**Hand-over after the visit to a utility's emergency-response centre**

The centre trains crews to work valves remotely where people can't go, and shows the machine to visitors. It wants a ten-axis, white-covered robot arm that turns handwheels, on a pedestal. Volume: three a year.

- **Reach:** at least 1.2 m from the shoulder to the tool's front edge. Straight up, the whole machine stays under 2.0 m.
- **Load:** 5 kg at the tool's front edge, arm level.
- **Valves:** 35 N m to free one, 25 N m to run it, turning without end.
- **Their handwheels:** five spokes up to 30 mm wide, 250 mm clear inside the rim. The hub is up to 120 mm across and stands 35 mm above the spokes.
- **Aiming:** the operator may be 10 mm off. The tool must correct 30 degrees of tilt in either direction while the arm stands still.
- **Feedback:** push and twist at the tool.
- **Speed and life:** 40 degrees/s at every joint, 5,000 working hours.
- **Safety:** it holds its pose when power fails. Stop category 1 to IEC 60204-1.
- **Surroundings:** indoors, 5 to 35 °C, dust, drips at the tool. No cables outside the covers.
- **Floor:** 600 x 600 mm, with M16 anchors on a 400 mm square.
- **Mass:** 125 kg in all, 40 kg without the pedestal, so that two people can lift the arm off.
- **Supply:** their control box gives 48 V, 24 V and CAN through an M23 hybrid plug.
- **Price:** about 160,000 euros each. Nobody pays for tooling separately.

We are a small robot builder with our own assembly and test bench. Local suppliers offer moulding, casting, sheet metal, machining, forging, extrusion, printing, welding, painting and board assembly.

The designer's answer:

## What the arm has to hold

The worst case is the arm level at full stretch. I set the links at 495 mm (shoulder to elbow), 342 (elbow to wrist), 245 (wrist to the aiming centre) and 259 (on to the tool's rim): 1,341 mm in all. The payload alone asks 5 x 9.81 x 1.341 = 66 N m of the shoulder. The arm's own weight adds an estimated 171, so the shoulder needs 237 N m. The same sum gives 110 at the elbow, 50 at the wrist and 17 at an aiming axis.

The machine can't stand freely. Its weight and the payload resist tipping with about (104.5 + 5) x 9.81 x 0.239 = 257 N m about the nearest edge. A stop at the shoulder can bring 384. The pedestal therefore uses the floor's anchors.

## Choices that shape the arm

| Question | Taken | Rejected, and why |
|---|---|---|
| Gripping the wheel | Toothed cup on the valve's axis | Gripper on the rim: 35 N m at 125 mm is 280 N sideways on the arm, and it must let go each turn |
| Aiming the tool | Two axes that cross in one ball | Two joints 150 mm apart: the payload asks 20 N m of the rear one, against 13 |
| Gears | Strain wave sets, hollow | Planetary: 5 arc minutes of play at the shoulder alone is 2 mm at the rim |
| Shoulder motor | Beside the gear, belt 2 : 1 | In line: 1.15 x 160 x 0.7 = 129 N m, about half the need |
| Covers | Printed nylon | Moulded: 15 moulds for the larger covers alone, at even 5,000 euros, are 75,000, for three arms a year |

The price decides the last row.

## Ten axes in a row

From the pedestal up, turning and bending joints alternate: base, shoulder, upper arm roll, elbow, forearm roll, wrist, ball roll. Then come the two gimbal axes and the cup. Motor torque below is taken after 0.7 gear efficiency.

| Axis | Needs, N m | Motor, continuous | Gear, continuous | Brake |
|---|---|---|---|---|
| Base | 35 from an upright valve, or acceleration | 134 | 140 | 192 |
| Shoulder | 237 | 257 | 281 | 384 |
| Upper arm roll | 100 | 117 | 140 | 192 |
| Elbow | 110 | 117 | 140 | 192 |
| Forearm roll, wrist | 50 | 58 | 64 | 96 |
| Ball roll | about 35 running | 35 | 51 | 72 |
| Outer gimbal | 17 + valve | 34 | 51 | 72 |
| Inner gimbal | 17 | 21 | 51 | 72 |
| Cup | 25 running, 35 freeing | 35 | 51 | 72 |

The controller limits the cup to 40 N m for freeing and 30 for running.

Each pitch joint is a fork. One cheek carries the drive with its crossed roller bearing, and the other a thin ball bearing on a hollow trunnion. At the shoulder these bearings are 56 mm apart, so a base stop of 192 N m loads them with up to 3.4 kN.

The upper arm is a 70 x 5 mm tube. With both cable windows taken off its section, 384 N m gives about 38 MPa. The forearm is an 88 mm tube that runs back over its roll drive and flares into the wrist's fork.

## Three balls, one inside the other

In the ball, a yoke of 152 mm radius carries a gimbal ring of 126 mm, which carries the tool's round housing of 98 mm. Each axis tilts 35 degrees. The outer gimbal has no room for a longer motor, so it takes a 60 mm stator instead of a 50 mm one.

A six-axis sensor sits between housing and tool drive. Only the drive and cup lie beyond it, so it reads the push and twist at the wheel.

## A cup for five spokes

The crown is 206 mm across and enters the 250 mm rim with 22 mm all round. Its five notches are 56 mm wide, which leaves a 30 mm spoke 13 mm on each side. From the notch floor to the screw heads inside the cup is 43 mm, enough for the hub. The boss in the middle has no central hole, so drips can't run into the drive's bore.

## Materials and processes at three a year

| Pieces | Material | Process, and what it asks |
|---|---|---|
| Pedestal | S235 | Laser cut, welded, painted; 20 mm floor for the anchors, socket's recess sawn from 100 x 80 x 3 mm tube |
| Base parts, shoulder block and cheeks, arm tubes, motor cans | 6061-T6 | Milled or turned; pockets have cutter radii |
| Knuckles, elbow block, elbow and wrist cheeks, yoke, gimbal ring, carrier, gear housings | 7075-T6 | Milled or turned from solid |
| Cup | 6061-T6 | Turned, notches milled, polished |
| Motor shafts | 42CrMo4 | Turned, flats milled |
| Wire tubes | 304 | Sawn from drawn tube |
| Cable rings | Acetal | Turned, drilled |
| Covers | PA12 | Powder printed, painted; 2.5 mm walls |
| Drive caps, cable guard, arm collar | PA12 | Powder printed |
| Band behind the cup | Foam | Laser cut, formed round |

The elbow knuckle settles the stronger alloy. I estimate 115 MPa in its throat under a sideways load, still to be tested. That is above what 6061 bears in fatigue (about 95) and below 7075 (about 160). Both values are for smooth bars, so the peak at the throat's corners must still be worked out.

Motors, gears, bearings, brakes, belts, encoders, seals and plugs are bought. Gears come as component sets for our own housings, so in the eight in-line drives motor, brake and board share one hollow axis. The two arm rolls also have a separate belt-driven absolute encoder.

## One cable up through the arm

The trunk is 6 mm thick, and 5 mm from the elbow on. It runs in 8 mm bores through the roll drives and twists there. At each pitch joint it lies in a coil of three turns in the trunnion's bore, which winds and unwinds. It comes in five lengths with plugs between them. Every motor carries its own servo board, so only power and CAN run along the arm.

Brakes have their own supply. They close while the motors still hold, and motor power goes 0.2 s later.

## Putting it together, and getting back in

1. Build and run each in-line drive on the bench, closed by its own small screws.
2. Weld the pedestal and bolt on the base with its gear, belt and motor.
3. At each fork, fit the drive cheek, the next link, then the ring cheek and its cable ring.
4. Build the ball from the inside out, then fit its shells, and the cup last.

Four M10 bolts inside the pedestal hold the arm. They are reached through a rear hatch. With the base cover's four rim screws out and the cables freed from the rear socket, the arm comes off with its covers on. The trunk runs through the boards of the three roll joints, so these are changed with their drives.

## Check against the brief

- **Reach and height:** met, 1,341 mm and 233 + 220 + 1,341 = 1,794 mm.
- **5 kg:** to be tested. By calculation every axis has reserve, but elbow (110 of 117) and shoulder (237 of 257) under a tenth, on estimated weights. If the weighed links ask more, both motors need longer stacks.
- **Freeing at 35 N m:** to be tested. The last four gears bear 51. At full stretch and tilt the wrist takes 50 + 35 x sin 35° = 70 for a moment, above its gear's continuous 64.
- **Running at 25 N m, without end:** to be tested. The cup has no end stop and no cable, but with it fully tilted the ball roll has no reserve. The 50 x 18 motor would give 0.52 x 120 x 0.7 = 44 N m; its room in the ball must be checked.
- **Handwheel, 10 mm off:** met by size, with 13 - 10 = 3 mm left beside a spoke and 12 at the rim. But off centre one spoke takes all the torque: 35 N m at 103 mm is 340 N sideways. The controller must first centre the cup by the force sensor, still to be tested.
- **30 degrees of tilt, arm still:** missed in part. Both axes reach 35 degrees, but a tilt of 30 carries the cup's rim 259 x sin 30° = 130 mm sideways, and the arm must move to bring it back onto the valve. To keep the arm still, both axes would have to cross at the rim, which means a new head; we must ask the centre whether the other joints may bring the rim back by themselves instead.
- **Feedback:** met by a sensor for 500 N and 80 N m, against 40 N m at the cup. If one spoke takes all of that, it pushes with 40 / 0.103 = 388 N, which load the sensor with about 388 x 0.15 = 58 N m of bending.
- **40 degrees/s:** to be tested. The loaded shoulder needs 237 x 0.70 / 0.7 = 237 W at its motor, and its board may draw 6 A x 48 V = 288 W. Whether the 51 W between cover the losses of motor and board isn't worked out yet.
- **5,000 h:** to be tested. The elbow's gear gives 10,000 x (87/110)³ x 2,000/1,600 = 6,200 h.
- **Holding without power:** missed in part. With the payload, the tightest brake, the shoulder's, holds 1.6 times its load. But brakes take some 25 ms to close, and the arm can sag in that time unless the control box bridges it. The box must therefore have capacitors ahead of its stop contacts, which feed motors, boards and the coils of those contacts, but not brakes, until these have closed; we must ask the centre for them.
- **Stop category 1:** to be tested with the control box.
- **5 to 35 °C, dust and drips:** missed in part. Gears are sealed, but moving covers have 2 mm gaps, and the ball's mouth is open by some 50 mm round the neck band. Drips can run in there, so it needs a bellows. Temperature and dust are to be tested.
- **Cables inside:** met, but for the supply cable at the pedestal.
- **Floor:** met with a straight plug of up to 90 mm. The machine takes 490 x 517 mm over the hatch's screws, on the given anchors. On the rear wall's face, the socket would leave only 21 mm behind it on the 600 mm square, and a straight plug would stand out beyond. So it stands 120 mm back in a recess. From its flange to the square's edge are 120 + 45 = 165 mm: 90 for the plug and 75 for its cable's bend. We must still measure their plug. The anchor below has 80 mm of free height and is reached through the hatch.
- **Mass:** to be weighed. I allow 29.5 kg for the arm and 75 for the pedestal; the large gears may bring the arm to about 35.
- **Supply:** to be tested with the control box. The M23 socket fits, but the box must feed drives, logic and two stop channels separately from its 48 V, which is to be settled with the centre.
- **Price:** not costed; quotes must come before release. Printed covers and gear sets in our own housings serve it.

Weak spots:

- At full stretch and full load, running a valve with one gimbal axis at its end adds 25 x sin 35° = 14 N m to a pitch axis. Elbow (124) and wrist (64) then pass their motors' continuous torque, as the forearm roll does with the wrist bent, so this is for short spells. Without the payload elbow and wrist take only 83 and 39. If the centre wants both loads together for long, these three motors must grow, and so must the gears of wrist and forearm roll, which bear just 64; we have yet to ask.
- The ball's cover is soft. I estimate that 50 N on its seam presses it in by 20 mm, and that its collar touches the wrist's cover from about 30 N. It needs ribs or a thicker wall, and the collar more room.

The model that follows doesn't have the control box's capacitors, the bellows or a stiffer ball cover, and its tilt axes still cross in the ball. The centre's answers on tilting, on lasting loads and on the box's capacitors and feeds hold up its release; the length of their plug holds up only the pedestal.

design.py (build123d, millimetres) builds the pieces and their assembly, and ends with product, the parts list, where each made piece names the folder of its shop programs. Its other words: bodies: what moves as one, the first standing still; joins: how the copies of a body hold; joints: a tree, each at 0 in the pose drawn; couples: gears, screws, belts and cables; cables: drawn only; order: each copy with the way it comes from, and how far; show: about six seconds of the product at work; stands: false if it is held, hung or bolted down; mounted: what a wall, door or bench holds; yearly: how many are made in a year; spec: the ratings, loads, sizes and flows of such a product; drives: what moves each axis; tools: tool points with their payload; tolerances: datums, sizes and fits that matter, by piece. Part 1 of 5:

FILE: design.py
"""Ten-axis valve-turning robot arm on its display pedestal."""

import functools
import math
from collections import defaultdict, namedtuple

from build123d import *


# ---- Axes. Each link is drawn with z along it, y along its pitch axis and x toward the side it bends to.
PEDESTAL_W, PEDESTAL_D, PEDESTAL_H = 490, 510, 233
PEDESTAL_X = -6  # its middle, from the base axis
SHOULDER_H = 220  # pedestal to shoulder axis
UPPER_ARM = 495  # shoulder to elbow
FOREARM = 342  # elbow to wrist
WRIST_LINK = 245  # wrist to the middle of the ball
SHOULDER_BEND, ELBOW_BEND, WRIST_BEND, TOOL_BEND = 6, 70, 6, 8.5

# ---- Covers. Outlines run round circles (x, z, radius), the base's round (x, y, radius); a negative radius rounds an inside corner.
WALL, SEAM, GAP = 2.5, 0.6, 2  # wall, joint between two shells, gap between moving covers
BASE_RIM_H, BASE_TOP = 36, 107
BASE_RIM = [(97, -119, 50), (97, 119, 50), (-120, 109, 60), (-139, 46, 72), (-139, -46, 72), (-120, -109, 60)]
BASE_PLATEAU = [(2, -2, 61), (2, 2, 61), (-118, 9, 44), (-132, 3, 44), (-132, -3, 44), (-118, -9, 44)]
BASE_SLOPE = [  # height, how far in from the rim, share of the way to the plateau
    (BASE_RIM_H, 0, 0), (45, 10, 0), (52, 19, 0.01), (56, 23, 0.08), (58, 24, 0.22), (61, 24, 0.42), (67, 24, 0.62), (76, 24, 0.77), (88, 24, 0.87), (99, 24, 0.92), (104, 24, 0.94), (BASE_TOP, 24, 1)]
BASE_OPENING = 116
HORN = [(0, 0, 60), (-195, -3, 36), (-112, -68, 28), (0, -48, 48)]
HORN_IN, HORN_OUT = 55, 90
TEARDROP = [(0, 0, 58), (-86, -43, 42.5), (-50, -87, -11), (-12, -35, 48)]
TEARDROP_OUT, TEARDROP_BEVEL, CAP_D, CAP_OUT = 140, (13, 5), (100, 90), 156  # the bevel: its height and width; the cap: at its foot and its face
TEARDROP_LINE = (-14, -49, -66)  # the short seam under the cap: x, from z, to z
BOWL = [(-111, 63, -63, 63, 2), (-104, 63, -76, 68, 2.2), (-95, 63, -96, 78, 2.8), (-82, 62, -104, 85, 3.2), (-62, 61, -104, 86, 3.2), (-25, 58, -90, 86, 3.2)]
SLOT_FLOOR, SLOT_R, SLOT_REAR, LINER, HORN_TIP = -63, 26, -108, 2, -202  # beyond HORN_TIP the horns stand back to pass the upper arm's knobs
HORN_WINDOW = (-78, -58, 20)  # in the far horn's inner face: from x, to x, and its sill
LINER_OUTLINE, LINER_END = [*HORN[:2], (-118, -62, 28), (28, -84, 12)], (-28, -32)  # the near liner stops at this x above the drive's boss, and at this z before it
UPPER_ROWS = [  # along the link, front, rear, half width, fullness at the front and at the rear
    (0, 47, -50, 51, 4, 4), (30, 48, -53, 51, 4, 4), (50, 49, -53, 51, 3.6, 3.6), (74, 56, -51, 52, 3, 3), (91, 59, -51, 52, 2.7, 2.6), (120, 59, -52, 52, 2.6, 2.6),
    (137, 60, -59, 53, 2.6, 2.8), (158, 60, -79, 53, 2.6, 3.3), (179, 60, -98, 53, 2.6, 3.8), (197, 61, -103, 54.5, 2.6, 4), (230, 61, -103, 54.5, 2.6, 4), (250, 61, -103, 55.5, 2.5, 4),
    (264, 61, -103, 55.5, 2.5, 4), (283, 62, -100, 56, 2.4, 4), (296, 62, -90, 57, 2.3, 3.6), (306, 62, -74, 59, 2.2, 2.7), (312, 63, -66, 62, 2, 2.1), (318, 64, -64, 64, 2, 2)]
UPPER_HUB_D, UPPER_HUB_W, UPPER_HUB_GAP = 122, 105, 1.5
UPPER_LINE, LINE_W, LINE_DEPTH = UPPER_ROWS[4], 0.8, 0.7
KNOB_Z, KNOB_D, KNOB_IN, KNOB_OUT, KNOB_BOSS_D, KNOB_BOSS_OUT = 221, 22, 55, 64.5, 16, 57.5
STUD_L, KNOB_INSERT_D = 17, 5  # a knob's M4 stud is locked in a heat-set insert
FORK_ROWS = [(-175, 64, -64, 64, 2, 2), (-155, 64, -63, 64, 2, 2), (-135, 63, -60, 65, 2.1, 2.1), (-110, 61, -58, 66, 2.2, 2.2), (-66, 59, -57, 66, 2.3, 2.3)]
FORK_IN, FORK_NEAR, FORK_FAR = 54, 115, 90
FORK_ROOT = [(0, 0, 65), (-25, -135, 31), (28, -135, 31)]
FORK_FACE = [(2, -6, 56), (-21, -135, 30), (25, -135, 30)]
FORK_NEAR_SLOPE, FORK_FAR_SLOPE = [(-42, 115), (-152, 38)], [(-58, 90), (-165, 50)]  # (z, distance from the middle)
FORK_SLOT = [(FORK_IN, 70), (FORK_IN, -72), (43, -108), (37, -135)]  # (half width, z)
FORK_BACK = -50  # the slot is closed behind this
ELBOW_HUB_D, ELBOW_HUB_W = 128, 104
ELBOW_NECK = [(47, 0), (48.5, 60), (48.5, 122), (50, 138), (50, 150)]  # (radius, z)
POD = [(20, 20, 12), (86, 30, 9), (86, 82, 9), (36, 123, 9)]
POD_W, ELBOW_LINE, ELBOW_LUG, BELT_ROOM = 70, 85.5, 141, 1.6  # BELT_ROOM is kept free all round the encoder's belt
FORE_ROWS = [(-190, 50, -50, 50, 2, 2), (-161, 48, -48, 49, 2, 2), (-148, 48.5, -48.5, 57.5, 2.7, 2.7), (-60, 48.5, -48.5, 63.5, 3.5, 3.5)]  # straight from row to row, so that the step is sharp
FORE_IN, FORE_NEAR, FORE_FAR = 46, 106, 76
FORE_NEAR_ROOT = [(-2, 0, 57), (-23, -115, 18), (24, -115, 18)]
FORE_PAD = [(-1, -2, 52), (-10, -14, 40), (8, -14, 40)]
FORE_RAMP = [  # from the root up to the round pad: distance from the middle, share of the way, and how far the edge is rounded in
    (40, 0, 0), (48, 0.22, 0), (55, 0.39, 0), (63, 0.56, 0), (74, 0.75, 0), (86, 0.9, 0), (96, 0.98, 0), (101, 1, 0.5), (104.5, 1, 2.5), (FORE_NEAR, 1, 6)]
FORE_FAR_ROOT = [(-6, 0, 57), (-25, -150, 20), (25, -150, 20)]
FORE_FAR_FACE = [(-5, 0, 55), (-23, -150, 20), (23, -150, 20)]
FORE_FAR_SLOPE = [(-80, 76), (-150, 34)]
FORE_CROTCH, FORE_NOTCH = -62, (-35, -24, -48)  # the notch in the far cheek's inner face: from z, to z, and its sill
WRIST_HUB_D, WRIST_HUB_W, WRIST_NECK_D, WRIST_NECK_END, WRIST_LUG = 102, 88, 90, 87, 80
BALL_COLLAR = [(50, -156), (60, -146), (60, -141), (63, -137)]  # (radius, z)
BALL_CURVE = [(63, -137), (99, -114), (128, -84), (149, -46), (158, 0), (154, 38), (138, 76)]
BALL_FLAT, BALL_PAD_D, BALL_PAD_T, BALL_PAD_Z = 150, 120, 18, 5
BALL_MOUTH = [(-170, 44), (-146, 38), (-132, 35), (-102, 47), (-56, 67), (0, 73), (46, 70), (84, 57), (115, 45), (136, 38)]  # (x, z)
COWL_R, COWL_X, COWL_Z, COWL_W, COWL_END, COWL_BEVEL = 72, -67, -51, 92, -108, 9
LUG_D, LUG_L, LUG_OUT = 11, 8, 7

# ---- Tool, along z from the middle of the ball
TOOL_NECK_D, TOOL_D, CROWN_D, TOOL_WALL = 109, 200, 206, 3
TOOL_START, TOOL_CONE, TOOL_BAND, TOOL_CROWN, TOOL_RIM = 83, 132, 195, 219, 259
TEETH, NOTCH_W, NOTCH_L, NOTCH_TURN, TOOTH_R = 5, 56, 32, -7, 4
TOOL_NECK_BORE, TOOL_SEAT, TOOL_SEAT_T, TOOL_SEAT_BORE, TOOL_RIM_BORE = 100, 130, 6, 86, 186
BOSS_D, BOSS_BORE, BOSS_FLANGE, BOSS_PCD = 88, 82, 4, 95
CROWN_WALL, CROWN_FLANGE, CROWN_PCD = 3.5, 4, 192
BAND_SEAT, BAND_T, BAND_Z = 152, 12, (30, 60)  # the black wrap behind the cup
BAND_SPAN, BAND_NOTCH, BAND_NOTCH_Z = 270, 48, 42  # it ends on both sides of the outer gimbal's drive, and is notched over the inner one's (degrees)
GIMBAL_TILT = 35

# ---- Fasteners and fits. Screws are ISO 4762, class 12.9, and dowels stand in reamed holes.
# Every screw in metal takes medium threadlocker, which also seals the through threads of the gears' hubs and clamp rings.
PITCH = {2.5: 0.45, 3: 0.5, 4: 0.7, 5: 0.8, 6: 1, 8: 1.25, 10: 1.5}
CLEAR = {2.5: 2.9, 3: 3.4, 4: 4.5, 5: 5.5, 6: 6.6, 8: 9, 10: 11}
HEAD = {2.5: 4.5, 3: 5.5, 4: 7, 5: 8.5, 6: 10, 8: 13, 10: 16}
KEY = {2.5: 2, 3: 2.5, 4: 3, 5: 4, 6: 5, 8: 6, 10: 8}
DOWEL_D, DOWEL_L, DOWEL_POSITION, HEAD_PLAY = 8, 16, 0.02, 0.5
LEAD_IN, ROOT_R = 0.4, 1.5  # chamfer on edges that enter or guide; radius in turned recesses
FIT, BOND, PRESS, PILOT = 0.02, 0.05, 0.02, 2  # play of a pilot, play for retaining compound, interference of a bearing's seat, a pilot's length
SLIDE = 0.04  # play of a can or a pivot in its link
SNUG = 0.01  # play of what centres a wave generator: its bearing in the shield, and the shield in the housing; together 0.02 of run-out
END_FLOAT = 0.3  # left behind the sliding ring of each axis's second bearing, so that no stack of lengths can nip the pair
POST_D, POST_FLOOR, COUNTERBORE, INSERT_D, INSERT_L = 10, 3, 6.5, 4, 4  # screw posts of the covers

# ---- Joint drives. A drive is drawn along z, its mounting face at 0, the gear above and the motor below.
# The gears are high-torque cup sets, with plain wave generators bored for the hollow shaft, on crossed roller bearings.
# Rated is the torque for 10,000 hours at 2,000 rpm; a gear bears 51, 64, 140 or 281 N m without a break, and 112, 191, 408 or 892 at an emergency stop.
# Two hardened dowels run from each flexspline's boss through hub and output ring into the next link. With the screws' friction they carry 120, 170, 430 and 680 N m.
Gear = namedtuple("Gear", "size ratio rated peak teeth_d spline_d spline_w spline_pcd spline_m spline_screws cup_l boss_d boss_bore boss_pcd boss_m pin_d pin_pcd "
                          "bore race_d race_w roller_pcd d pcd tie_m unit_pcd unit_m out_pcd out_m screws stator_d")
G17 = Gear(17, 120, 31, 70, 43.2, 60, 6.5, 54, 3, 12, 21.5, 27, 11, 19, 5, 3, 21.5, 40, 65, 10, 52, 80, 73, 3, 73, 2.5, 31, 4, 6, 50)
G20 = Gear(20, 160, 52, 120, 50.8, 70, 7.5, 62, 3, 12, 21.5, 32, 16, 24, 5, 3, 27, 45, 70, 10, 57, 84, 78, 3, 77, 2.5, 34, 4, 8, 50)
G25 = Gear(25, 160, 87, 229, 63.5, 85, 10, 75, 4, 12, 22, 40, 20, 30, 6, 4, 34, 50, 80, 13, 64, 102, 94, 4, 94, 3, 40, 6, 8, 60)
G32 = Gear(32, 160, 178, 484, 81.3, 110, 14, 100, 5, 0, 28, 52, 26, 40, 8, 5, 45, 60, 90, 13, 74, 110, 100, 5, 100, 3, 44, 6, 8, 70)  # its tie screws clamp the circular spline
G17_WIDE = G17._replace(stator_d=60)  # the outer gimbal has no room for a longer motor, so it takes a wider one
Brake = namedtuple("Brake", "d length bore pcd disc_d shaft_d shaft_flats hub_d hub_reach torque watts")
B50, B56, B68 = Brake(50, 12, 20, 42, 35, 14, 13, 18, 1, 0.6, 7), Brake(56, 12, 20, 42, 35, 14, 13, 18, 1, 1.2, 7), Brake(68, 16, 22, 60, 52, 17.55, 15.6, 21, 0, 2.4, 12)
Motor = namedtuple("Motor", "name d stack overhang gap_d rotor_bore rated peak brake gear")
M50X8 = Motor("50x8", 50, 8, 4, 35, 26, 0.25, 0.7, B50, G17)
M50X14 = Motor("50x14", 50, 14, 4, 35, 26, 0.42, 1.2, B50, G17)
M50X18 = Motor("50x18", 50, 18, 4, 35, 26, 0.52, 1.5, B50, G20)
M60X8 = Motor("60x8", 60, 8, 4.5, 43, 33, 0.41, 1.15, B50, G17_WIDE)
M60X22 = Motor("60x22", 60, 22, 4.5, 43, 33, 1.05, 3, B56, G25)
M60X12 = Motor("60x12", 60, 12, 4.5, 43, 33, 0.6, 1.7, B50, None)  # drives the base's belt; the stacks are cut to order
M60X24 = Motor("60x24", 60, 24, 4.5, 43, 33, 1.15, 3.2, None, None)  # drives the shoulder's belt; that brake sits behind the belt, on the gear's own shaft
GEAR_EFFICIENCY, AIR_GAP = 0.7, 0.6
CAN_FLANGE, SHIELD_FLANGE, SHIELD_SPIGOT, CAN_WALL, CAN_FLOOR, CAN_LIP, STATOR_RIM = 3, 2, 3, 2.5, 7, 1, 1.5
GEAR_START = CAN_FLANGE + SHIELD_FLANGE
HOUSING_FOOT, SLEEVE_WALL, O_RING, O_RING_DEPTH, O_RING_WIDTH = 4, 2, 1, 0.8, 1.4
HUB_SHOULDER, CUP_BOSS, CLAMP_T, CLAMP_PILOT, PRELOAD = 3, 4.5, 5, 2.5, 0.1
HUB_NIP = 0.02  # a hub's journal is turned to the length of its measured bearing: the output ring nips the inner ring by this, then seats on the hub
HUB_ROOT_R, ROLLER_CORNER = 0.5, 0.6  # at the hub's shoulder, and the crossed roller bearing's standard corner that clears it
UNIT_SCREW_L, UNIT_THREAD = 10, 7  # two screws from each end close a drive before it goes into its link
SEAL_LAND, SEAL_H, SEAL_W = 8, 5, 4  # the seal runs on the bearing's bore + SEAL_LAND
OUTPUT_T, OUTPUT_PILOT, WEB = 7.5, 1.5, 7.5  # output ring, its depth in the next link, that link's web
SHAFT_D, SHAFT_END_D, SHAFT_BORE, SHAFT_COLLAR, SHAFT_FLATS = 15, 14, 10, 17.5, 13
GENERATOR_PRESS = 0.04  # of a shaft's nose in the wave generator's H7 bore; it holds against the gear's pull into the cup
SHAFT_BEARING_D, SHAFT_BEARING_W, SHAFT_INNER_D, SHAFT_LIP_D = 24, 5, 17.9, 21  # bearing 6802-2RS, with C3 clearance for its pressed rings: the front one's seals keep the grease from motor and brake
SHAFT_JOURNAL, SHAFT_SEAT = SHAFT_D + PRESS / 2, SHAFT_BEARING_D - PRESS / 2
TUBE_D, TUBE_WALL, CABLE_HOLE = 9, 0.5, 12  # precision tube, h9
GUIDE_D, GUIDE_L, GUIDE_PLAY = 11, 6, 0.06  # the plain bush in a shaft's tail that centres the tube's free end
V_RING_D, V_RING_L, V_RING_LIP, V_RING_PRESS = 13, 4.5, 16, 0.3  # on the tube; its lip shuts the shaft's bore at the wave generator's face
BRAKE_DISC_AT, BRAKE_DISC_T, BRAKE_GAP, BRAKE_SINK, HUB_FLAT, HUB_PLAY = 2.5, 2, 0.1, 2, 0.7, 0.06
BOARD_PCD = 42
BOARD_GAP, BOARD_D, BOARD_T, BOARD_HOLE, BOARD_SCREW_HOLE, SPACER_D = 7, 52, 1.6, 12, 3.2, 6
ENCODER_D, ENCODER_L, ENCODER_WALL, ENCODER_PLAY = 30, 4.6, 0.8, 0.3
CODE_DISC_D, CODE_DISC_T, CODE_RECESS = 26, 1, 16
MAGNET_D, MAGNET_T, MAGNET_REACH, MAGNET_CHIP = 15, 3, 5.6, 9.3  # the output's: a two-pole ring on the tube, and its chip's radius
READER_RING_D, READER_RING_T, READER_GAP = 18, 2, 0.3  # the ring is bonded against a shim of this gap; the reader takes 0.1 to 0.5
MOTOR_LEAD_TURN, BRAKE_LEAD_TURN, LEAD_HOLE, INPUT_LEAD = 60, 300, 4.5, 8
Socket = namedtuple("Socket", "ways length width height r turn aim")  # on the board, mated: its mouth lies at r and turn, and looks aim degrees from the radius
BUS_SOCKET = Socket(8, 8, 20.4, 2, 14, 180, 180)  # Pico-Lock 2.0, on the parts side; the other four face the brake
MOTOR_SOCKET, BRAKE_SOCKET = Socket(8, 8, 20.4, 2, 17, -MOTOR_LEAD_TURN, 0), Socket(2, 8, 8.4, 2, 17, -BRAKE_LEAD_TURN, 0)  # Pico-Lock 2.0
ENCODER_SOCKET, READER_SOCKET = Socket(6, 6, 8, 2.9, 20, 195, -90), Socket(5, 6, 7, 2.9, 24, 28, 0)  # JST SH
SOCKET_MOUTH, SOCKET_OVER, WIRE_D, ENCODER_LEAD_TURN = 1.7, 6.5, 1.2, 148  # a branch bends to the bus socket from SOCKET_OVER above the board; behind it, leads run as single wires side by side
LID_WALL, LID_PLAY, LID_ROOM, LID_R, LID_BOSS_D, LID_NOTCH = 1, 0.3, 3, 2, 8.5, 4  # the cap over board and encoder; it passes the 55 mm seats
LID_D = BOARD_D + 2 * (LID_PLAY + LID_WALL)
LID_WELL = [(0, 0, BOARD_HOLE / 2 + LID_PLAY), (2.5 - BUS_SOCKET.r, 8, 2.5), (2.5 - BUS_SOCKET.r, -8, 2.5)]  # in which the bus plug is reached
BELT_MOTOR_D, BELT_MOTOR_PCD, BELT_MOTOR_PILOT, BELT_PLATE, BELT_TAKE_UP = 77, 71, 50, 5, 1
Belt = namedtuple("Belt", "pitch width teeth large small centres depth land back")
DRIVE_BELT = Belt(3, 9, 102, 50, 25, 96, 1.15, 0.4, 0.8)  # GT3 3M, good for 180 N; the shoulder pulls 85 N at full stretch
ROLL_BELT = Belt(2, 6, 160, 140, 20, 69.15, 0.75, 0.25, 0.4)  # GT2
PULLEY_FLANGE, PULLEY_PLAY, PULLEY_START = 1, 0.25, 0.5
INPUT_BORE, INPUT_PILOT_D, READER_PCD, READER_POST, READER_T, READER_W, READER_LEAD_X = 50, 40, 58, 17, 2.5, 24, -54.5
READER_RING = READER_GAP - READER_POST
COLLAR_SEAT, COLLAR_W = G20.d, 8
SENSOR_D, SENSOR_L, SENSOR_SHAFT, SENSOR_BELT, SENSOR_PCD, SENSOR_LEAD, BRACKET_T = 30, 32, 6, 9, 20, 11, 3
SPINDLE_D, SPINDLE_L, SPINDLE_BORE_L, SPINDLE_BUSH, GRUB_Z, GRUB_L = 12, 40, 10, (14, 8), 4.5, 4  # leads the upper arm encoder's shaft up through its bracket
PLUG_D, PLUG_L, PLUG_M, PLUG_PITCH, PLUG_THREAD, PLUG_GAP, PLUG_HOLE = 6.5, 14, 5, 0.5, 4, 0.5, 7  # a sensor's keyed M5 plug, IEC 61076-2-105
SENSOR_SLOT = CLEAR[3] + BELT_TAKE_UP  # sets an encoder's belt

# ---- Links under the covers
TOP_T, SIDE_T = 10, 6  # pedestal
FLOOR_T, ANCHOR_D, ANCHOR_PITCH = 20, 18, 400  # it is bolted to the ground by four M16 anchors, 1 kN each at an emergency stop
TOP_OPENING, OPENING_R = (-165, 110, 120), 20  # from x, to x, width: the way to the base's belt, motor and sensor
TOP_HOLES = [(-156, 211, 8), (156, 211, 8)]  # in every wall: from its middle, height, diameter
WALL_HOLES = [(-168, 12, 12), (168, 12, 12), *TOP_HOLES]
HATCH_W, HATCH_H, HATCH_Z, HATCH_T, HATCH_LAP, HATCH_EDGE = 310, 170, 115, 3, 15, 8  # in the far wall
CONNECTOR_D, CONNECTOR_L, CONNECTOR_BACK, CONNECTOR_FLANGE, CONNECTOR_SCREWS, CONNECTOR_X, CONNECTOR_Z = 23, 24, 10, 30, 23, 194, 150  # M23 hybrid socket beside the hatch
RECESS_W, RECESS_H, RECESS_WALL, RECESS_L = 74, 94, 3, 114  # it stands back in a tube behind the wall, so that its plug stays over the 600 mm square; width and height are inside
SOLE_X, SOLE_W, SOLE_T, SOLE_R, SOLE_EDGE, SOLE_OPENING = (-170, 130), 270, 16, 6, 14, (-157, 110)  # the lower plate, with a screw at each corner
PLATE_X, PLATE_W, PLATE_T, PLATE_R, SPACER, SPACER_H = (-140, 90), 210, 10, 12, 40, 20
PLATE_Z = SOLE_T + SPACER_H
OBLONG, OBLONG_H, OBLONG_WALL = [(0, 0, 56), (-DRIVE_BELT.centres, 0, 44)], 52, 2.5  # the housing round the base's gear and motor
OBLONG_SCREWS, OBLONG_BOSS = [(-44, -45), (-44, 45)], 10
MOTOR_PLATE_END, MOTOR_PLATE_W, MOTOR_PLATE_PLAY, MOTOR_NOTCH_END = -49.5, 104, 0.2, -51.5  # the base's motor comes out downward on this plate
MOTOR_PLATE_SCREWS = [(x, y) for x in (-125, -68) for y in (-46, 46)]
BASE_BOLTS = [(x, y) for x in (-90, 65) for y in (-85, 85)]  # they go in from inside the pedestal, so the arm comes off with its covers on
BOLT_BOSS_D, BOLT_BOSS_H, SPACER_SCREW = 24, 5, (14, -14)  # a boss lengthens each thread, and a small screw keeps each spacer block on the plate
RIM_SCREW_Z, STANDOFF_L, STANDOFF_STUD, STANDOFF_FLATS = 12, 30, 8, 7
IMU_X, IMU_SIZE, IMU_SCREWS = 70, (24, 44, 12), 34
SHOULDER_IN, SHOULDER_NEAR, SHOULDER_FAR, SHOULDER_DRIVE = 57, 66, 69, 54  # faces of the cheeks, and the drive's seat
SHOULDER_BLOCK, BLOCK_FOOT_D, BLOCK_POCKET_D, CABLE_SLOT = (72, -92, -66), 68, 52, 14  # length, underside, top
SHOULDER_CHEEK = [(0, 0, 56), (-180, -3, 18), (-104, -68, 14), (-28, -84, 8), (28, -84, 8)]
OUTRIGGER_EYE, MOTOR_RECESS, BRANCH_HOLE = 14, 7.7, 14  # the near cheek is recessed for the motor's cap and its branch
SHOULDER_SCREWS = {-1: [(x, z) for x in (-30, -10, 10, 30) for z in (-73, -85)], 1: [(x, -79) for x in (-30, 0, 30)]}  # by side; the near cheek's hold the drive's torque by friction
SHOULDER_M, SHOULDER_DOWELS = {-1: 6, 1: 5}, [(-20, -79), (20, -79)]
SHOULDER_POSTS, SHOULDER_CABLE = [(-165, -3), (-100, 18)], (-64, -66)
BELT_TILT, BELT_PLATE_Y = 26.5, -119
TUBE_FOOT, TUBE_TOP, ARM_TUBE_D, TUBE_BORE, TUBE_HEAD = 77, 225, 70, 60, 10
TUBE_FLANGE_D, TUBE_FLANGE, TUBE_FLAT, TUBE_PILOT_D, TUBE_PCD, TUBE_TURNS = 90, 8, 36, 66, 80, (20, 160, 190, 225, 315, 350)
TUBE_ANCHORS, TUBE_CABLE_WINDOW, TUBE_REAR_WINDOW, HAND_WINDOW = (94, 120), (130, 160), (131, 165), 22
Block = namedtuple("Block", "size screws axis outlets")  # a junction of the bus with its keyed plugs in: length, width and height, its screws' pitch, the trunk's height, the branches' pitch
BRANCH_BLOCK, END_BLOCK, BLOCK_PLUG = Block((20, 22, 9.5), 13, 5.5, 7), Block((18, 28, 10), 20, 5.5, 9), 4
BRANCH_FLAT, BRANCH_TURN, BRANCH_Z, BRANCH_SEAT, END_Z, END_SEAT = 33, 50, 116, 6, 49, 3.5  # one lies on a flat of the tube, under the guard; the other inside the carrier's far wall
GUARD, GUARD_WALL, GUARD_SPAN = [(46.2, 60), (51.3, 208), (51.3, 240)], 1.5, (-30, 66)  # over the front corner: its inside (radius, z), and its edges in degrees from the front
GUARD_SCREWS, GUARD_NOTCH, TRUNK_NOTCH = [(turn, z) for turn in (-12, 18) for z in (100, 182)], 20, (22, 37, 16)  # it is notched over the knuckle beyond this y; the tube's flange is for the trunk (x, y, diameter)
WHITE_COLLAR, WHITE_COLLAR_WALL, WHITE_COLLAR_SPAN = [(G25.d / 2 + 0.15, 250), (G25.d / 2 + 0.15, 291), (47, 296), (47, 317)], 1.4, 250  # its inside (radius, z); it is open behind, for the encoder's belt
FORK_BLOCK, FORK_NECK_D = (60, 76, -170, -138), 60  # length, width, underside, top
ELBOW_IN, ELBOW_NEAR, ELBOW_FAR, ELBOW_DRIVE, ELBOW_FOOT_T = 55, 64, 67, 44, 9
ELBOW_CHEEK = [(0, 0, 51), (-56, -75, -30), (-20, -164, 6), (20, -164, 6), (56, -75, -30)]
ELBOW_DOGLEG, DOGLEG_R, ELBOW_CABLE_SLOT = (-72, -112), 20, (-176, -142)
ELBOW_SCREWS, ELBOW_DOWELS, ELBOW_POSTS = [(x, z) for x in (-20, 20) for z in (-144, -164)], [(-17, -154), (17, -154)], [(-17, -59), (17, -59)]
FORE_FLANGE, FORE_TUBE_D, FORE_BORE, FORE_SKIRT = 9, 88, G20.d + 0.5, -245  # the tube runs back over its roll drive
FORE_FLARE, FORE_HEAD_D, FORE_HEAD, FORE_BLEND = -156, 122, (-88, -66), 60  # and flares from here into the fork, whose cheeks are let into it
FORE_SIDE, FORE_GAP_W, FORE_GAP_Z = [(FORE_TUBE_D / 2 + 0.2, -130), (32, -86)], 60, -130  # the fork's side outline (x, z), and the gap between its prongs
SLEEVE_D, SLEEVE_T, SLEEVE_Z = 82.5, 1.2, (10, 57)  # the plain tube round the ball's roll drive
FORE_CABLE_WINDOW, FORE_CABLE = (-126, -93), [(0, -128), (62, -97)]  # the last: the trunk's corners (y, z)
WRIST_IN, WRIST_NEAR, WRIST_FAR, WRIST_DRIVE = 47, 56, 56, 42
WRIST_CHEEK = [(0, 0, 44), (-24, -84, 4), (24, -84, 4)]
WRIST_SCREWS, WRIST_DOWELS, WRIST_POSTS = [(x, z) for x in (-13, 13) for z in (-71.5, -82.5)], [(-22, -77), (22, -77)], [(-20, -53), (20, -53)]
Trunnion = namedtuple("Trunnion", "d race_d race_w bore ring_d ring_pcd")  # thin-section ball bearings, with their cable rings
LARGE, SMALL, PIVOT = Trunnion(60, 78, 10, 55, 100, 89), Trunnion(50, 65, 7, 44, 85, 75), Trunnion(30, 42, 7, 24, 0, 0)
CABLE_RING_T, BEARING_LIP = 4, 2.5
LINK_SIZE, LINK_AXIS, LINK_SCREWS, LINK_EAR = (14, 22, 12), 7.5, 23, 3
LINK_SKEW, COIL_TURNS = 28, 3  # the connector aims past the axis, into a coil that lies in the trunnion's bore
Bush = namedtuple("Bush", "hole bore length")
LEAD_BUSH, TRUNK_BUSH, BUSH_GRIP = Bush(LEAD_HOLE, 3.2, CAN_FLOOR), Bush(9, 7, 8), 1.03  # a rubber bush is this much larger than its hole
Knuckle = namedtuple("Knuckle", "gear seat far trunnion hub_r half top slope neck_z face neck_y rib window cable_y link_turn")  # rib: from x, back, knee; window: from x, to x, sill, top
SHOULDER_KNUCKLE = Knuckle(G32, SHOULDER_DRIVE, SHOULDER_FAR, LARGE, 38, 29, 48, (44, 70), 60, TUBE_FOOT, (-TUBE_FLANGE_D / 2 - 1, TUBE_FLAT), None, None, 41, 45)
ELBOW_KNUCKLE = Knuckle(G25, ELBOW_DRIVE, ELBOW_FAR, LARGE, 34, 31, 48, (44, 52), 56, 80.5, (-28, 31), (-19, 40, 56), (1, 23, 38, 66), 41, -15)
WRIST_KNUCKLE = Knuckle(G20, WRIST_DRIVE, WRIST_FAR, SMALL, 30, 27, 40, (33, 40), 47, 59.5, (-25, 29), (-19, 36, 42), (1, 20, 31.5, 50), 34, -15)
NECK_FLANGE = [(0, 0, TUBE_FLANGE_D / 2), (30, 43, 5), (-30, 43, 5)]  # the shoulder knuckle's, seen along the arm
KNUCKLE_R, HEAD_WELL, CABLE_MOUTH = 5.5, 8, 16  # a knuckle's inside corners; under a roll drive, the wells of its screws and the room for the trunk's bend
ELBOW_ANCHORS, WRIST_ANCHORS, ELBOW_BACK_LUG = [(-21, 63), (21, 63)], [(-11, 54), (11, 54)], (0, -58)  # (y, z)
ARM_BRACKET_SCREWS, ELBOW_BRACKET_SCREWS, ELBOW_BRACKET_Z, ELBOW_BRACKET_TOP = [(-44, -6), (-44, 6)], [(-6, 62), (6, 62)], 51, 76
ARM_BRACKET_X, ARM_BRACKET_Y, ARM_BRACKET_HEAD, ARM_BRACKET_WEB, ARM_BRACKET_TAB = (-92, -53), (-25, 16), (250, 289), 5, (-39, 21)  # the tab: its end and its width
ARM_BRACKET_BEVEL, ARM_BRACKET_EYE, ARM_BRACKET_SLOT, BRACKET_R = 12, (-82, 273, 9), (15, 263), 4.5  # the eye: x, z, diameter; the slot for the encoder's shaft: width, top
GUSSET_END, GUSSET_T, GUSSET_R = 58, 2.5, 3.2
YOKE_R, YOKE_Z, YOKE_WALL, YOKE_W, YOKE_BLEND = 152, 10, 6, 104, 10  # a band of a ball: its radius, its middle, its wall, its width, and the radius at its three inner flats
YOKE_T, YOKE_BACK, YOKE_LOW, YOKE_EYE, YOKE_TAPER = WEB, -127, 138, 70, -70  # the upper arm narrows from YOKE_TAPER to its eye
GIMBAL_R, GIMBAL_BORE, GIMBAL_BAND, GIMBAL_T, GIMBAL_LOW, POCKET_R = 126, 239, 60, 8, 116, 11  # the ring is a band of a smaller ball
GIMBAL_X, SADDLE_W, SADDLE_EAR, DRIVE_WELL = 76.5, 89, (50, 74), G17.d + 1  # the saddle in which the outer gimbal's drive is sunk
Stub = namedtuple("Stub", "neck flange thickness pcd dish")
LOW_STUB, SIDE_STUB, PIVOT_SHOULDER, PIVOT_STEP, PIVOT_FLOOR, PIVOT_SCREWS = Stub(68, 100, 6, 84, 62), Stub(40, 60, 4, 51, 30), 36, 1.5, 5, 6
LOW_FLANGE_HOLES = 10.5  # between its screws
CARRIER_R, CARRIER_BACK, CARRIER_FLAT, CARRIER_DOME = 98, -26, 94, 20  # the innermost ball, open behind
CARRIER_Y, CARRIER_T, CARRIER_PLATE, CARRIER_NOSE, NOSE_D, NOSE_BORE, NOSE_PCD = 54, 7.5, (78, 81), 98, 78, 58, 68
CARRIER_ROOMS = [(183, 27, 85), (146, 63, 68), (134, 73, 68), (112, CARRIER_PLATE[0], 68)]  # its inside: diameter, up to this z, and no further than this y
CARRIER_SLOT, CARRIER_WINDOW = (-40, -52, 46), (84, 23)  # the saddle swings in the slot (floor, from y, to y), which also lets the carrier slide off its dowels; the window lies under the wrap
FORCE_D, FORCE_L, FORCE_SEAT, FORCE_LEAD_TURN = 84, 14, 4, 60  # six-axis force sensor
BALL_TOP_ANCHORS, BALL_LOW_ANCHORS = [(-22, 16), (22, 16)], [(-LOW_STUB.pcd / 2, 0), (LOW_STUB.pcd / 2, 0)]  # (y, z)
BALL_REAR_ANCHORS = 33, 10  # two more for each shell on the yoke's back, by the collar: degrees from the neck, and to each side
COLLAR_WEB, COLLAR_PLAY = -135, 0.5  # the web keeps the collar off the wrist's cover
SEAM_LUGS, SEAM_LUG_D, SEAM_LUG_IN, PEG_D, PEG_L, PEG_PLAY = BALL_CURVE[2:5:2], 8, 5.5, 3.5, 5, 1.2  # pegs inside the seam keep the halves in line
MOUTH_LAP, MOUTH_LEAN, MOUTH_TAB, MOUTH_HOLE = (6, 136.5, 60), 22, 16, 3.8  # at the mouth a tab laps over the seam on each side: its screw's place and lean, its length, its wide hole
TRUNK_D, WRIST_TRUNK_D, BRANCH_D, LEAD_D, CABLE_BEND = 6, 5, 3, 2.2, 3.25  # bend radius in diameters
CABLE_RUN, BALL_LOOP, BALL_BRANCH = -81, [(42, 8, -14), (42, 50, -4)], 20  # the trunk's height in the shoulder block; its slack loop in the carrier, and the straight run from a plug there


# ======================================================================================================== frames and hole patterns
X, Y, Z = Vector(1, 0, 0), Vector(0, 1, 0), Vector(0, 0, 1)
LOW, HIGH = (Align.CENTER, Align.CENTER, Align.MIN), (Align.CENTER, Align.CENTER, Align.MAX)
OVER = Rot(180, 0, 0)
Levels = namedtuple("Levels", "spline seat cup race top out")
Depths = namedtuple("Depths", "stack_top stack floor bottom brake board")


def polar(r, angle):
    return r * math.cos(math.radians(angle)), r * math.sin(math.radians(angle))


def facing(origin, way, x_dir=None):
    """The place at origin whose z points along way."""
    return Plane(origin, x_dir or (Z if abs(way.X) > 0.9 else X), way).location


def circle_of(pcd, count, turn=0, z=0):
    return [Pos(*polar(pcd / 2, turn + 360 * k / count), z) for k in range(count)]


def on(frame, places):
    return [frame * place for place in places]


def turned_over(places):
    return [place * OVER for place in places]


def on_side(y, points, way):
    """Places at (x, z) points of the plane at y; way is 1 or -1 along y."""
    return [facing((x, y, z), Y * way) for x, z in points]


def on_front(x, points, way):
    """Places at (y, z) points of the plane at x; way is 1 or -1 along x."""
    return [facing((x, y, z), X * way) for y, z in points]


def levels(g):
    """Heights in a gear: circular spline and its seat, the cup's face, the bearing's two sides, the output face."""
    spline = GEAR_START + SHIELD_SPIGOT + 0.5 + (g.spline_m if g.spline_screws else PILOT)
    cup = spline + g.spline_w + g.cup_l
    top = cup + HUB_SHOULDER + g.race_w
    return Levels(spline, spline + g.spline_w, cup, cup + HUB_SHOULDER, top, top + OUTPUT_T)


def depths(m):
    """Heights in a motor: both ends of the stack, the can's floor and bottom, the brake's end, the board's parts side."""
    top = CAN_FLANGE - 1 - m.overhang
    floor = top - m.stack - m.overhang - 1
    brake = floor - CAN_FLOOR - (m.brake.length if m.brake else 0)
    return Depths(top, top - m.stack, floor, floor - CAN_FLOOR, brake, brake - BOARD_GAP - BOARD_T)


def rotor_tail(m):
    """A rotor shaft ends just short of the output's magnet."""
    return depths(m).brake - MAGNET_REACH + MAGNET_T + 0.5


def input_tail(depth):
    return -depth - PULLEY_START - pulley_width(DRIVE_BELT)


def widest(g):
    return max(g.d, g.spline_d + 2 * SLEEVE_WALL)


def ties(g, z):
    return circle_of(g.pcd, g.screws, 180 / g.screws, z)


def unit_screws(g, z):
    return circle_of(g.unit_pcd, 2, 360 / g.screws, z)


def boss_screws(g, z):
    return circle_of(g.boss_pcd, g.screws, z=z)


def output_screws(g, z):
    """Between the boss's screws, except in the two gaps that the dowels take."""
    return [place for k, place in enumerate(circle_of(g.out_pcd, g.screws, 540 / g.screws, z)) if k % (g.screws // 2)]


def output_pins(g, z=0):
    return circle_of(g.pin_pcd, 2, 540 / g.screws, z)


def pin_length(g):
    return 5 * int((levels(g).out + WEB - levels(g).cup + CUP_BOSS) / 5)


def spline_screws(g, z):
    return circle_of(g.spline_pcd, g.spline_screws, z=z)


def link_place(t, z=0):
    """The harness connector on a cable ring."""
    return Pos(0, math.sqrt(t.ring_pcd ** 2 - LINK_SCREWS ** 2) / 2, z)


def coil_r(t):
    return round(link_place(t).position.Y * math.sin(math.radians(LINK_SKEW)), 1)


def link_screws(z):
    return circle_of(LINK_SCREWS, 2, z=z)


def motor_screws(z):
    return circle_of(BELT_MOTOR_PCD, 4, 45, z)


def board_screws(z):
    return circle_of(BOARD_PCD, 3, 0, z)


def board_place(m):
    return Pos(0, 0, depths(m).board + BOARD_T) * OVER


def mouth(s, z=0):
    """A socket's place on the board; its plug comes from x."""
    return Rot(0, 0, s.turn) * Pos(s.r, 0, z) * Rot(0, 0, s.aim)


def block_screws(b, z):
    return circle_of(b.screws, 2, 90, z)


def pivot_screws(stub, z):
    return circle_of(stub.pcd, PIVOT_SCREWS, z=z)


def spacer_places():
    return [Pos(x, y) * Rot(0, 0, 180 * (y < 0)) for x, y in BASE_BOLTS]


def sole_screws(z):
    return [Pos(x, side * (SOLE_W / 2 - SOLE_EDGE), z) for x in (SOLE_X[0] + SOLE_EDGE, SOLE_X[1] - SOLE_EDGE) for side in (-1, 1)]


def brake_screws(b, z):
    return circle_of(b.pcd, 3, 30, z)


def nose_screws(z):
    return circle_of(NOSE_PCD, 6, 30, z)


def pulley_width(belt):
    return belt.width + 2 * (PULLEY_PLAY + PULLEY_FLANGE)


FRONT_WALL = Pos(PEDESTAL_X, SIDE_T - PEDESTAL_D / 2) * Rot(90, 0, 0)
BASE = Pos(0, 0, PEDESTAL_H)
SHOULDER = BASE * Pos(0, 0, SHOULDER_H)
UPPER = SHOULDER * Rot(0, SHOULDER_BEND, 0)
FORK = UPPER * Pos(0, 0, UPPER_ARM)
ELBOW = FORK * Rot(0, ELBOW_BEND, 0)
FORE = ELBOW * Pos(0, 0, FOREARM)
WRIST = FORE * Rot(0, WRIST_BEND, 0)
BALL = WRIST * Pos(0, 0, WRIST_LINK)
TOOL = BALL * Rot(0, TOOL_BEND, 0)

# Each drive's mounting face, in the frame of the link that carries its housing
PLATE_TOP = PLATE_Z + PLATE_T
J1_SEAT = Pos(0, 0, PLATE_TOP)
J2_SEAT = Rot(0, -BELT_TILT, 0) * facing((0, -SHOULDER_DRIVE, 0), Y)
J3_SEAT = Pos(0, 0, TUBE_TOP)
J4_SEAT = facing((0, -ELBOW_DRIVE, 0), Y)
J5_Z = ELBOW_KNUCKLE.face - OUTPUT_PILOT + levels(G20).out - FOREARM
J5_OUT = Pos(0, 0, J5_Z) * OVER  # where an output is clocked otherwise than its housing, it has a frame of its own
J5_SEAT = J5_OUT * Rot(0, 0, 22.5)
J6_SEAT = facing((0, -WRIST_DRIVE, 0), Y)
J7_OUT = Pos(0, 0, YOKE_BACK) * OVER
J7_SEAT = J7_OUT * Rot(0, 0, -30)
J8_SEAT = facing((-GIMBAL_X, 0, 0), -X)
J9_SEAT = facing((0, -CARRIER_Y, 0), -Y)
J10_Z = CARRIER_NOSE + FORCE_L
J10_OUT = Pos(0, 0, J10_Z)
J10_SEAT = J10_OUT * Rot(0, 0, 30)
J1_INPUT, J2_INPUT = PLATE_T, BELT_PLATE - BELT_PLATE_Y - SHOULDER_DRIVE  # from the seat to the face that the pulley runs over
J2_MOTOR = polar(-DRIVE_BELT.centres, BELT_TILT)
YOKE_TOP = GIMBAL_X + levels(G17).out + WEB
YOKE_FLATS = [(X, YOKE_LOW), (-Z, YOKE_Z - YOKE_BACK), (-X, YOKE_TOP)]
GIMBAL_Y = CARRIER_Y + levels(G17).out + WEB
ON_TUBE = Rot(0, 0, BRANCH_TURN) * facing((BRANCH_FLAT, 0, BRANCH_Z), X)  # a block's trunk comes in along x
ON_CARRIER = facing((0, CARRIER_ROOMS[1][2], END_Z), -Y, Z)
SENSOR_SOCKET, IMU_SOCKET = facing((SENSOR_D / 2 + PLUG_GAP, 0, SENSOR_LEAD), X), facing((IMU_SIZE[0] / 2 + PLUG_GAP, 0, IMU_SIZE[2] / 2), X)
ARM_BRACKET_Z = TUBE_TOP - TUBE_HEAD - BRACKET_T
TRUNK_START = Vector(PEDESTAL_X - CONNECTOR_X, PEDESTAL_D / 2 - SIDE_T - RECESS_L - CONNECTOR_BACK, CONNECTOR_Z)
CAN_D = {d: d + 2 * CAN_WALL for d in (50, 60, 70)}

# ======================================================================================================== outlines and bodies
def across(y):
    """The sketch plane at y, with x and z as its axes; it faces -y."""
    return Plane.XZ.offset(-y)


def around(circles, inset=0.0):
    """The face whose outline of lines and arcs runs anticlockwise round circles (x, y, radius)."""
    circles = [(Vector(x, y), r - inset) for x, y, r in circles]
    pairs = list(zip(circles, circles[1:] + circles[:1]))
    normals = [math.degrees(math.atan2((b - a).Y, (b - a).X) - math.acos((ra - rb) / (b - a).length)) for (a, ra), (b, rb) in pairs]
    edges = []
    for ((a, ra), (b, rb)), before, after in zip(pairs, normals[-1:] + normals, normals):
        sweep = (after - before) % 360 if ra > 0 else -((before - after) % 360)
        edges.append(Edge.make_three_point_arc(*(a + Vector(polar(ra, before + sweep * t)) for t in (0, 0.5, 1))))
        edges.append(Edge.make_line(a + Vector(polar(ra, after)), b + Vector(polar(rb, after))))
    face = Face(Wire(edges))
    return face if face.normal_at().Z > 0 else -face


def oval(z, front, rear, half, full_front, full_rear=None):
    """A closed curve at height z from x = rear to front, half wide to each side; fullness 2 is an ellipse, 4 nearly square."""
    points = []
    for k in range(32):
        c, s = polar(1, k * 11.25)
        depth, n = (front, full_front) if c > 0 else (-rear, full_rear or full_front)
        reach = (abs(c) ** n + abs(s) ** n) ** (-1 / n)
        points.append((depth * c * reach, half * s * reach, z))
    return Wire([Edge.make_spline(points, periodic=True, parameters=list(range(33)))])


def even(rows, count):
    """Rows at even steps, on curves that pass through the given ones and never overshoot them."""
    steps = [math.hypot(b[0] - a[0], max(abs(v - u) for u, v in zip(a[1:4], b[1:4]))) for a, b in zip(rows, rows[1:])]
    rates = [[(v - u) / h for u, v in zip(a, b)] for a, b, h in zip(rows, rows[1:], steps)]
    slopes = [rates[0], *([2 * p * q / (p + q) if p * q > 0 else 0 for p, q in zip(a, b)] for a, b in zip(rates, rates[1:])), rates[-1]]
    out = []
    for i in range(count):
        s, k = i * sum(steps) / (count - 1), 0
        while k < len(steps) - 1 and s > steps[k]:
            s, k = s - steps[k], k + 1
        t, h = s / steps[k], steps[k]
        out.append([(1 + 2 * t) * (1 - t) ** 2 * a + t * (1 - t) ** 2 * h * p + t * t * (3 - 2 * t) * b + t * t * (t - 1) * h * q for a, b, p, q in zip(rows[k], rows[k + 1], slopes[k], slopes[k + 1])])
    return out


def sleeve(rows, inset, steps=0):
    """A body along z through rows of ovals, smooth if it is given steps; with an inset, the room inside it, which runs out of both ends."""
    rows, count, wires = even(rows, steps) if steps else rows, steps or len(rows), []
    for k, row in enumerate(rows):
        a, b = rows[max(k - 1, 0)], rows[min(k + 1, count - 1)]
        sizes = [row[i] - math.copysign(inset * math.hypot(1, (b[i] - a[i]) / (b[0] - a[0])), row[i]) for i in (1, 2, 3)]
        wires.append(oval(row[0] + bool(inset) * ((k == count - 1) - (k == 0)), *sizes, *row[4:]))
    return Solid.make_loft(wires, ruled=not steps)


def slab(circles, y0, y1, edge, inset):
    """A flat-sided lobe from y0 out to y1, its outer edge rounded."""
    side = math.copysign(1, y1)
    with BuildPart() as lobe:
        with BuildSketch(across(y0)):
            add(around(circles, inset))
        extrude(amount=abs(y1 - y0) - inset, dir=(0, side, 0))
        fillet(lobe.faces().sort_by(Axis.Y)[-1 if side > 0 else 0].edges(), edge - inset)
    return lobe.part

def cheek_lobe(root, face, y0, y1, slope, edge, inset):
    """A fork's cheek: it tapers from its root outline at y0 to its face at y1, and slopes in toward the link."""
    side, ((z0, d0), (z1, d1)) = math.copysign(1, y1), slope
    normal = Vector(0, side * (z0 - z1), d1 - d0).normalized()
    with BuildPart() as lobe:
        loft([across(y0) * around(root, inset), across(y1 - side * inset) * around(face, inset)], ruled=True)
        split(bisect_by=Plane(Vector(0, side * d0, z0) - normal * inset, z_dir=normal), keep=Keep.BOTTOM)
        flats = [f for f in lobe.faces().filter_by(GeomType.PLANE) if f.normal_at().Y * side > 0.3]
        crease = [e for e in flats[0].edges() if e in flats[1].edges()]
        fillet(crease, 20 - inset)
        inner = lobe.faces().sort_by(Axis.Y)[0 if side > 0 else -1]
        flats = [f for f in lobe.faces() if f.normal_at().Y * side > 0.5]
        rims = [e for f in flats for e in f.edges()]
        fillet([e for e in rims if rims.count(e) == 1 and e not in inner.edges()], edge - inset)
    return lobe.part


def drum(d, width, edge, inset):
    """A joint's barrel about y."""
    with BuildPart() as barrel:
        Cylinder(d / 2 - inset, width - 2 * inset, rotation=(90, 0, 180))
        fillet(barrel.edges().filter_by(GeomType.CIRCLE), edge - inset)
    return barrel.part


def spun(outline):
    """The section of a body of revolution about z, from its (radius, z) outline."""
    with BuildSketch(Plane.XZ) as section:
        Polygon(*outline, align=None)
    return section.sketch


def turned(outline, roots=(), root_r=ROOT_R):
    """The section of a turned piece from (diameter, z) points, anticlockwise. Outside corners get a lead-in, and those numbered in roots a radius."""
    points = [Vector(d / 2, z) for d, z in outline]
    corners = [(b, b - a, c - b) for a, b, c in zip(points[-1:] + points, points, points[1:] + points[:1])]
    sharp = [p for p, u, v in corners if p.X and u.normalized().cross(v.normalized()).Z > 0.9 and min(u.length, v.length) > 2 * LEAD_IN]
    with BuildSketch(Plane.XZ) as section:
        Polygon(*points, align=None)
        chamfer([section.vertices().sort_by_distance(p)[0] for p in sharp], LEAD_IN)
        if roots:
            fillet([section.vertices().sort_by_distance(points[k])[0] for k in roots], root_r)
    return section.sketch


def annulus(bore, d, z0, z1):
    return spun([(bore / 2, z0), (d / 2, z0), (d / 2, z1), (bore / 2, z1)])


# The next ones are features: they work on the piece that is being built, each along -z of its places.
def holes(places, d, depth):
    with Locations(*places):
        Cylinder(d / 2, depth, align=HIGH, mode=Mode.SUBTRACT)


def blind_threads(places, m, depth):
    holes(places, m, depth)
    holes(places, m - PITCH[m], depth + 3 * PITCH[m])


def seats(places, d, depth):
    """Bores with a lead-in."""
    holes(places, d, depth)
    with Locations(*places):
        Cone(d / 2 - LEAD_IN, d / 2 + LEAD_IN, 2 * LEAD_IN, align=HIGH, mode=Mode.SUBTRACT)


def slots(places, length, width, depth):
    with BuildSketch() as slot:
        SlotOverall(length, width)
    for place in places:
        extrude(place * slot.sketch, amount=-depth, mode=Mode.SUBTRACT)


def window(way, span, width, start, depth):
    """A slot along z from span[0] to span[1], cut inward along -way from start."""
    slots([facing(way * start + Z * sum(span) / 2, way, Z)], span[1] - span[0], width, depth)


def drive_seat(g, seat, thickness):
    """The bore that pilots a drive's can, the holes of its tie screws, and the pockets in which the heads of its own two screws clock it."""
    seats([seat], CAN_D[g.stator_d], thickness)
    holes(on(seat, ties(g, 0)), CLEAR[g.tie_m], thickness)
    holes(on(seat, unit_screws(g, 0)), HEAD[g.unit_m] + HEAD_PLAY, g.unit_m + HEAD_PLAY)


def output_seat(g, seat, pilot=True, cable_hole=True):
    """A link's web on a drive's output ring: pilot, cable hole, screws and dowels."""
    out = levels(g).out
    if pilot:
        seats([seat * Pos(0, 0, out - OUTPUT_PILOT) * OVER], g.bore + SEAL_LAND, OUTPUT_PILOT)
    if cable_hole:
        holes([seat * Pos(0, 0, out + WEB)], CABLE_HOLE, WEB)
    holes(on(seat, output_screws(g, out + WEB)), CLEAR[g.out_m], WEB)
    holes(on(seat, output_pins(g, out + WEB)), g.pin_d, WEB)


def bearing_seat(t, face, thickness):
    """The outer ring is bonded where it finds itself, in line with the drive's bearing."""
    seats([face], t.race_d + BOND, t.race_w)
    holes([face], t.race_d - 2 * BEARING_LIP, thickness)


def belt_motor_seat(face):
    """Slots that let the motor move to tighten its belt, and the hole of the encoder's lead; face is the plate's pulley side at the gear."""
    motor = face * Pos(-DRIVE_BELT.centres, 0)
    slots([motor], BELT_MOTOR_PILOT + 2 * BELT_TAKE_UP, BELT_MOTOR_PILOT, BELT_PLATE)
    slots(on(motor, motor_screws(0)), CLEAR[3] + 2 * BELT_TAKE_UP, CLEAR[3], BELT_PLATE)
    holes([face * Pos(READER_LEAD_X, 0)], LEAD_HOLE, BELT_PLATE)

# ======================================================================================================== the skin
# Each function gives a link's outer shape, or with inset = WALL the room inside it.
@functools.cache
def base_skin(inset=0.0):
    span, outlines = BASE_RIM[0][0] - BASE_PLATEAU[0][0], []
    for z, band, way, _ in even([(z, band, span * share, 0) for z, band, share in BASE_SLOPE], 22):
        circles = [[a + (b - a) * way / span for a, b in zip((x, y, r - band), top)] for (x, y, r), top in zip(BASE_RIM, BASE_PLATEAU)]
        outlines.append(Pos(0, 0, z - inset) * around(circles, inset))
    with BuildPart() as skin:
        extrude(outlines[0], amount=BASE_RIM_H, dir=(0, 0, -1))
        loft(outlines)
        if not inset:
            fillet(skin.edges().filter_by_position(Axis.Z, BASE_RIM_H - 0.01, BASE_RIM_H + 0.01), 7)
    return skin.part


@functools.cache
def shoulder_skin(side, inset=0.0):
    with BuildPart() as skin:
        add(sleeve(BOWL, inset, 10))
        add(slab(HORN, side * (HORN_IN - 6 + inset), side * HORN_OUT, 16, inset))
        if side < 0:
            high, wide = TEARDROP_BEVEL
            with BuildPart() as cover:
                loft([across(-y) * around(TEARDROP, inset + less) for y, less in ((HORN_IN + 10, 0), (TEARDROP_OUT - high, 0), (TEARDROP_OUT - inset, wide * (1 - inset / high)))], ruled=True)
                with Locations(facing((0, inset - TEARDROP_OUT, 0), -Y)):
                    Cone(*(d / 2 - inset for d in CAP_D), CAP_OUT - TEARDROP_OUT, align=LOW)
                if not inset:
                    fillet([edge for face in cover.faces().filter_by(Axis.Y).sort_by(Axis.Y)[:2] for edge in face.outer_wire().edges()], 3)
    return skin.part


@functools.cache
def upper_skin(inset=0.0):
    with BuildPart() as skin:
        add(sleeve(UPPER_ROWS, inset, 36))
        add(drum(UPPER_HUB_D, UPPER_HUB_W, 4, inset))
    return skin.part


@functools.cache
def fork_skin(side, inset=0.0):
    out, slope = (FORK_NEAR, FORK_NEAR_SLOPE) if side < 0 else (FORK_FAR, FORK_FAR_SLOPE)
    with BuildPart() as skin:
        add(sleeve(FORK_ROWS, inset, 8))
        add(cheek_lobe(FORK_ROOT, FORK_FACE, side * 20, side * out, slope, 6, inset))
    return skin.part


@functools.cache
def elbow_skin(inset=0.0):
    with BuildPart() as skin:
        add(drum(ELBOW_HUB_D, ELBOW_HUB_W, 4, inset))
        rim, end = ELBOW_NECK[-1]
        revolve(spun([(0, 0), *((r - inset, z) for r, z in ELBOW_NECK[:-1]), (rim - inset, end + inset), (0, end + inset)]), Axis.Z)
        with BuildPart() as pod:
            with BuildSketch(Plane.XZ):
                add(around(POD, inset))
            extrude(amount=POD_W / 2 - inset, both=True)
            fillet([e for f in pod.faces().filter_by(Axis.Y) for e in f.edges()], 7 - inset)
    return skin.part


@functools.cache
def fore_boss(inset):
    """The near cheek: a hollow ramp that sweeps up to a round pad over the wrist's motor."""
    span, outlines = FORE_PAD[1][1] - FORE_NEAR_ROOT[1][1], []
    for y, way, less, _ in even([(y, span * share, less, 0) for y, share, less in FORE_RAMP], 24):
        circles = [[a + (b - a) * way / span for a, b in zip(root, pad)] for root, pad in zip(FORE_NEAR_ROOT, FORE_PAD)]
        outlines.append(across(inset * (0.5 + 0.5 * way / span) - y) * around(circles, inset + less))
    with BuildPart() as boss:
        extrude(outlines[0], amount=FORE_RAMP[0][0] - 5, dir=Y)
        loft(outlines)
    return boss.part


@functools.cache
def fore_skin(side, inset=0.0):
    with BuildPart() as skin:
        add(sleeve(FORE_ROWS, inset))
        add(fore_boss(inset) if side < 0 else cheek_lobe(FORE_FAR_ROOT, FORE_FAR_FACE, 5, FORE_FAR, FORE_FAR_SLOPE, 8, inset))
    return skin.part


@functools.cache
def wrist_skin(inset=0.0):
    with BuildPart() as skin:
        add(drum(WRIST_HUB_D, WRIST_HUB_W, 4, inset))
        Cylinder(WRIST_NECK_D / 2 - inset, WRIST_NECK_END + inset, align=LOW)
    return skin.part


@functools.cache
def ball_skin(inset=0.0):
    collar = [(r - inset * 1.3, z) for r, z in BALL_COLLAR[:-1]]
    curve = [tuple(v * (1 - inset / math.hypot(*p)) for v in p) for p in BALL_CURVE]
    start = collar[0][1] - inset
    with BuildPart() as skin:
        with BuildSketch(Plane.YZ):
            with BuildLine():
                Polyline((0, curve[-1][1] + inset), (0, start), *([(collar[0][0], start)] if inset else []), *collar, curve[0])
                Spline(*curve)
                Line(curve[-1], (0, curve[-1][1] + inset))
            make_face()
        revolve(axis=Axis.Z)
        split(bisect_by=Plane.YZ.offset(BALL_FLAT - inset), keep=Keep.BOTTOM)
        with Locations((BALL_FLAT - BALL_PAD_T + 1 - inset, 0, BALL_MOUTH[-1][1] - 1 - inset)):
            Box(BALL_FLAT, WRIST_LINK, BALL_FLAT, align=(Align.MIN, Align.CENTER, Align.MIN), mode=Mode.SUBTRACT)
        with BuildPart() as pad:  # the cup round the lower gimbal pivot; it stands out in front as a lip
            with BuildSketch(Plane.YZ.offset(BALL_FLAT - BALL_PAD_T - inset)):
                with Locations((0, BALL_PAD_Z)):
                    Circle(BALL_PAD_D / 2 - inset)
            extrude(amount=BALL_PAD_T)
            fillet(pad.faces().sort_by(Axis.X)[-1].edges(), 5 - inset)
        with BuildPart():  # cowl over the yoke's upper arm
            with Locations((COWL_X, 0, COWL_Z)):
                add(drum(2 * COWL_R, COWL_W, 14, inset))
            split(bisect_by=Plane.YZ.offset(COWL_END + COWL_BEVEL - inset), keep=Keep.BOTTOM)
            for side in (-1, 1):
                split(bisect_by=Plane((COWL_END, side * COWL_W / 2, 0), z_dir=(1, side, 0)).offset(-inset), keep=Keep.BOTTOM)
    return skin.part
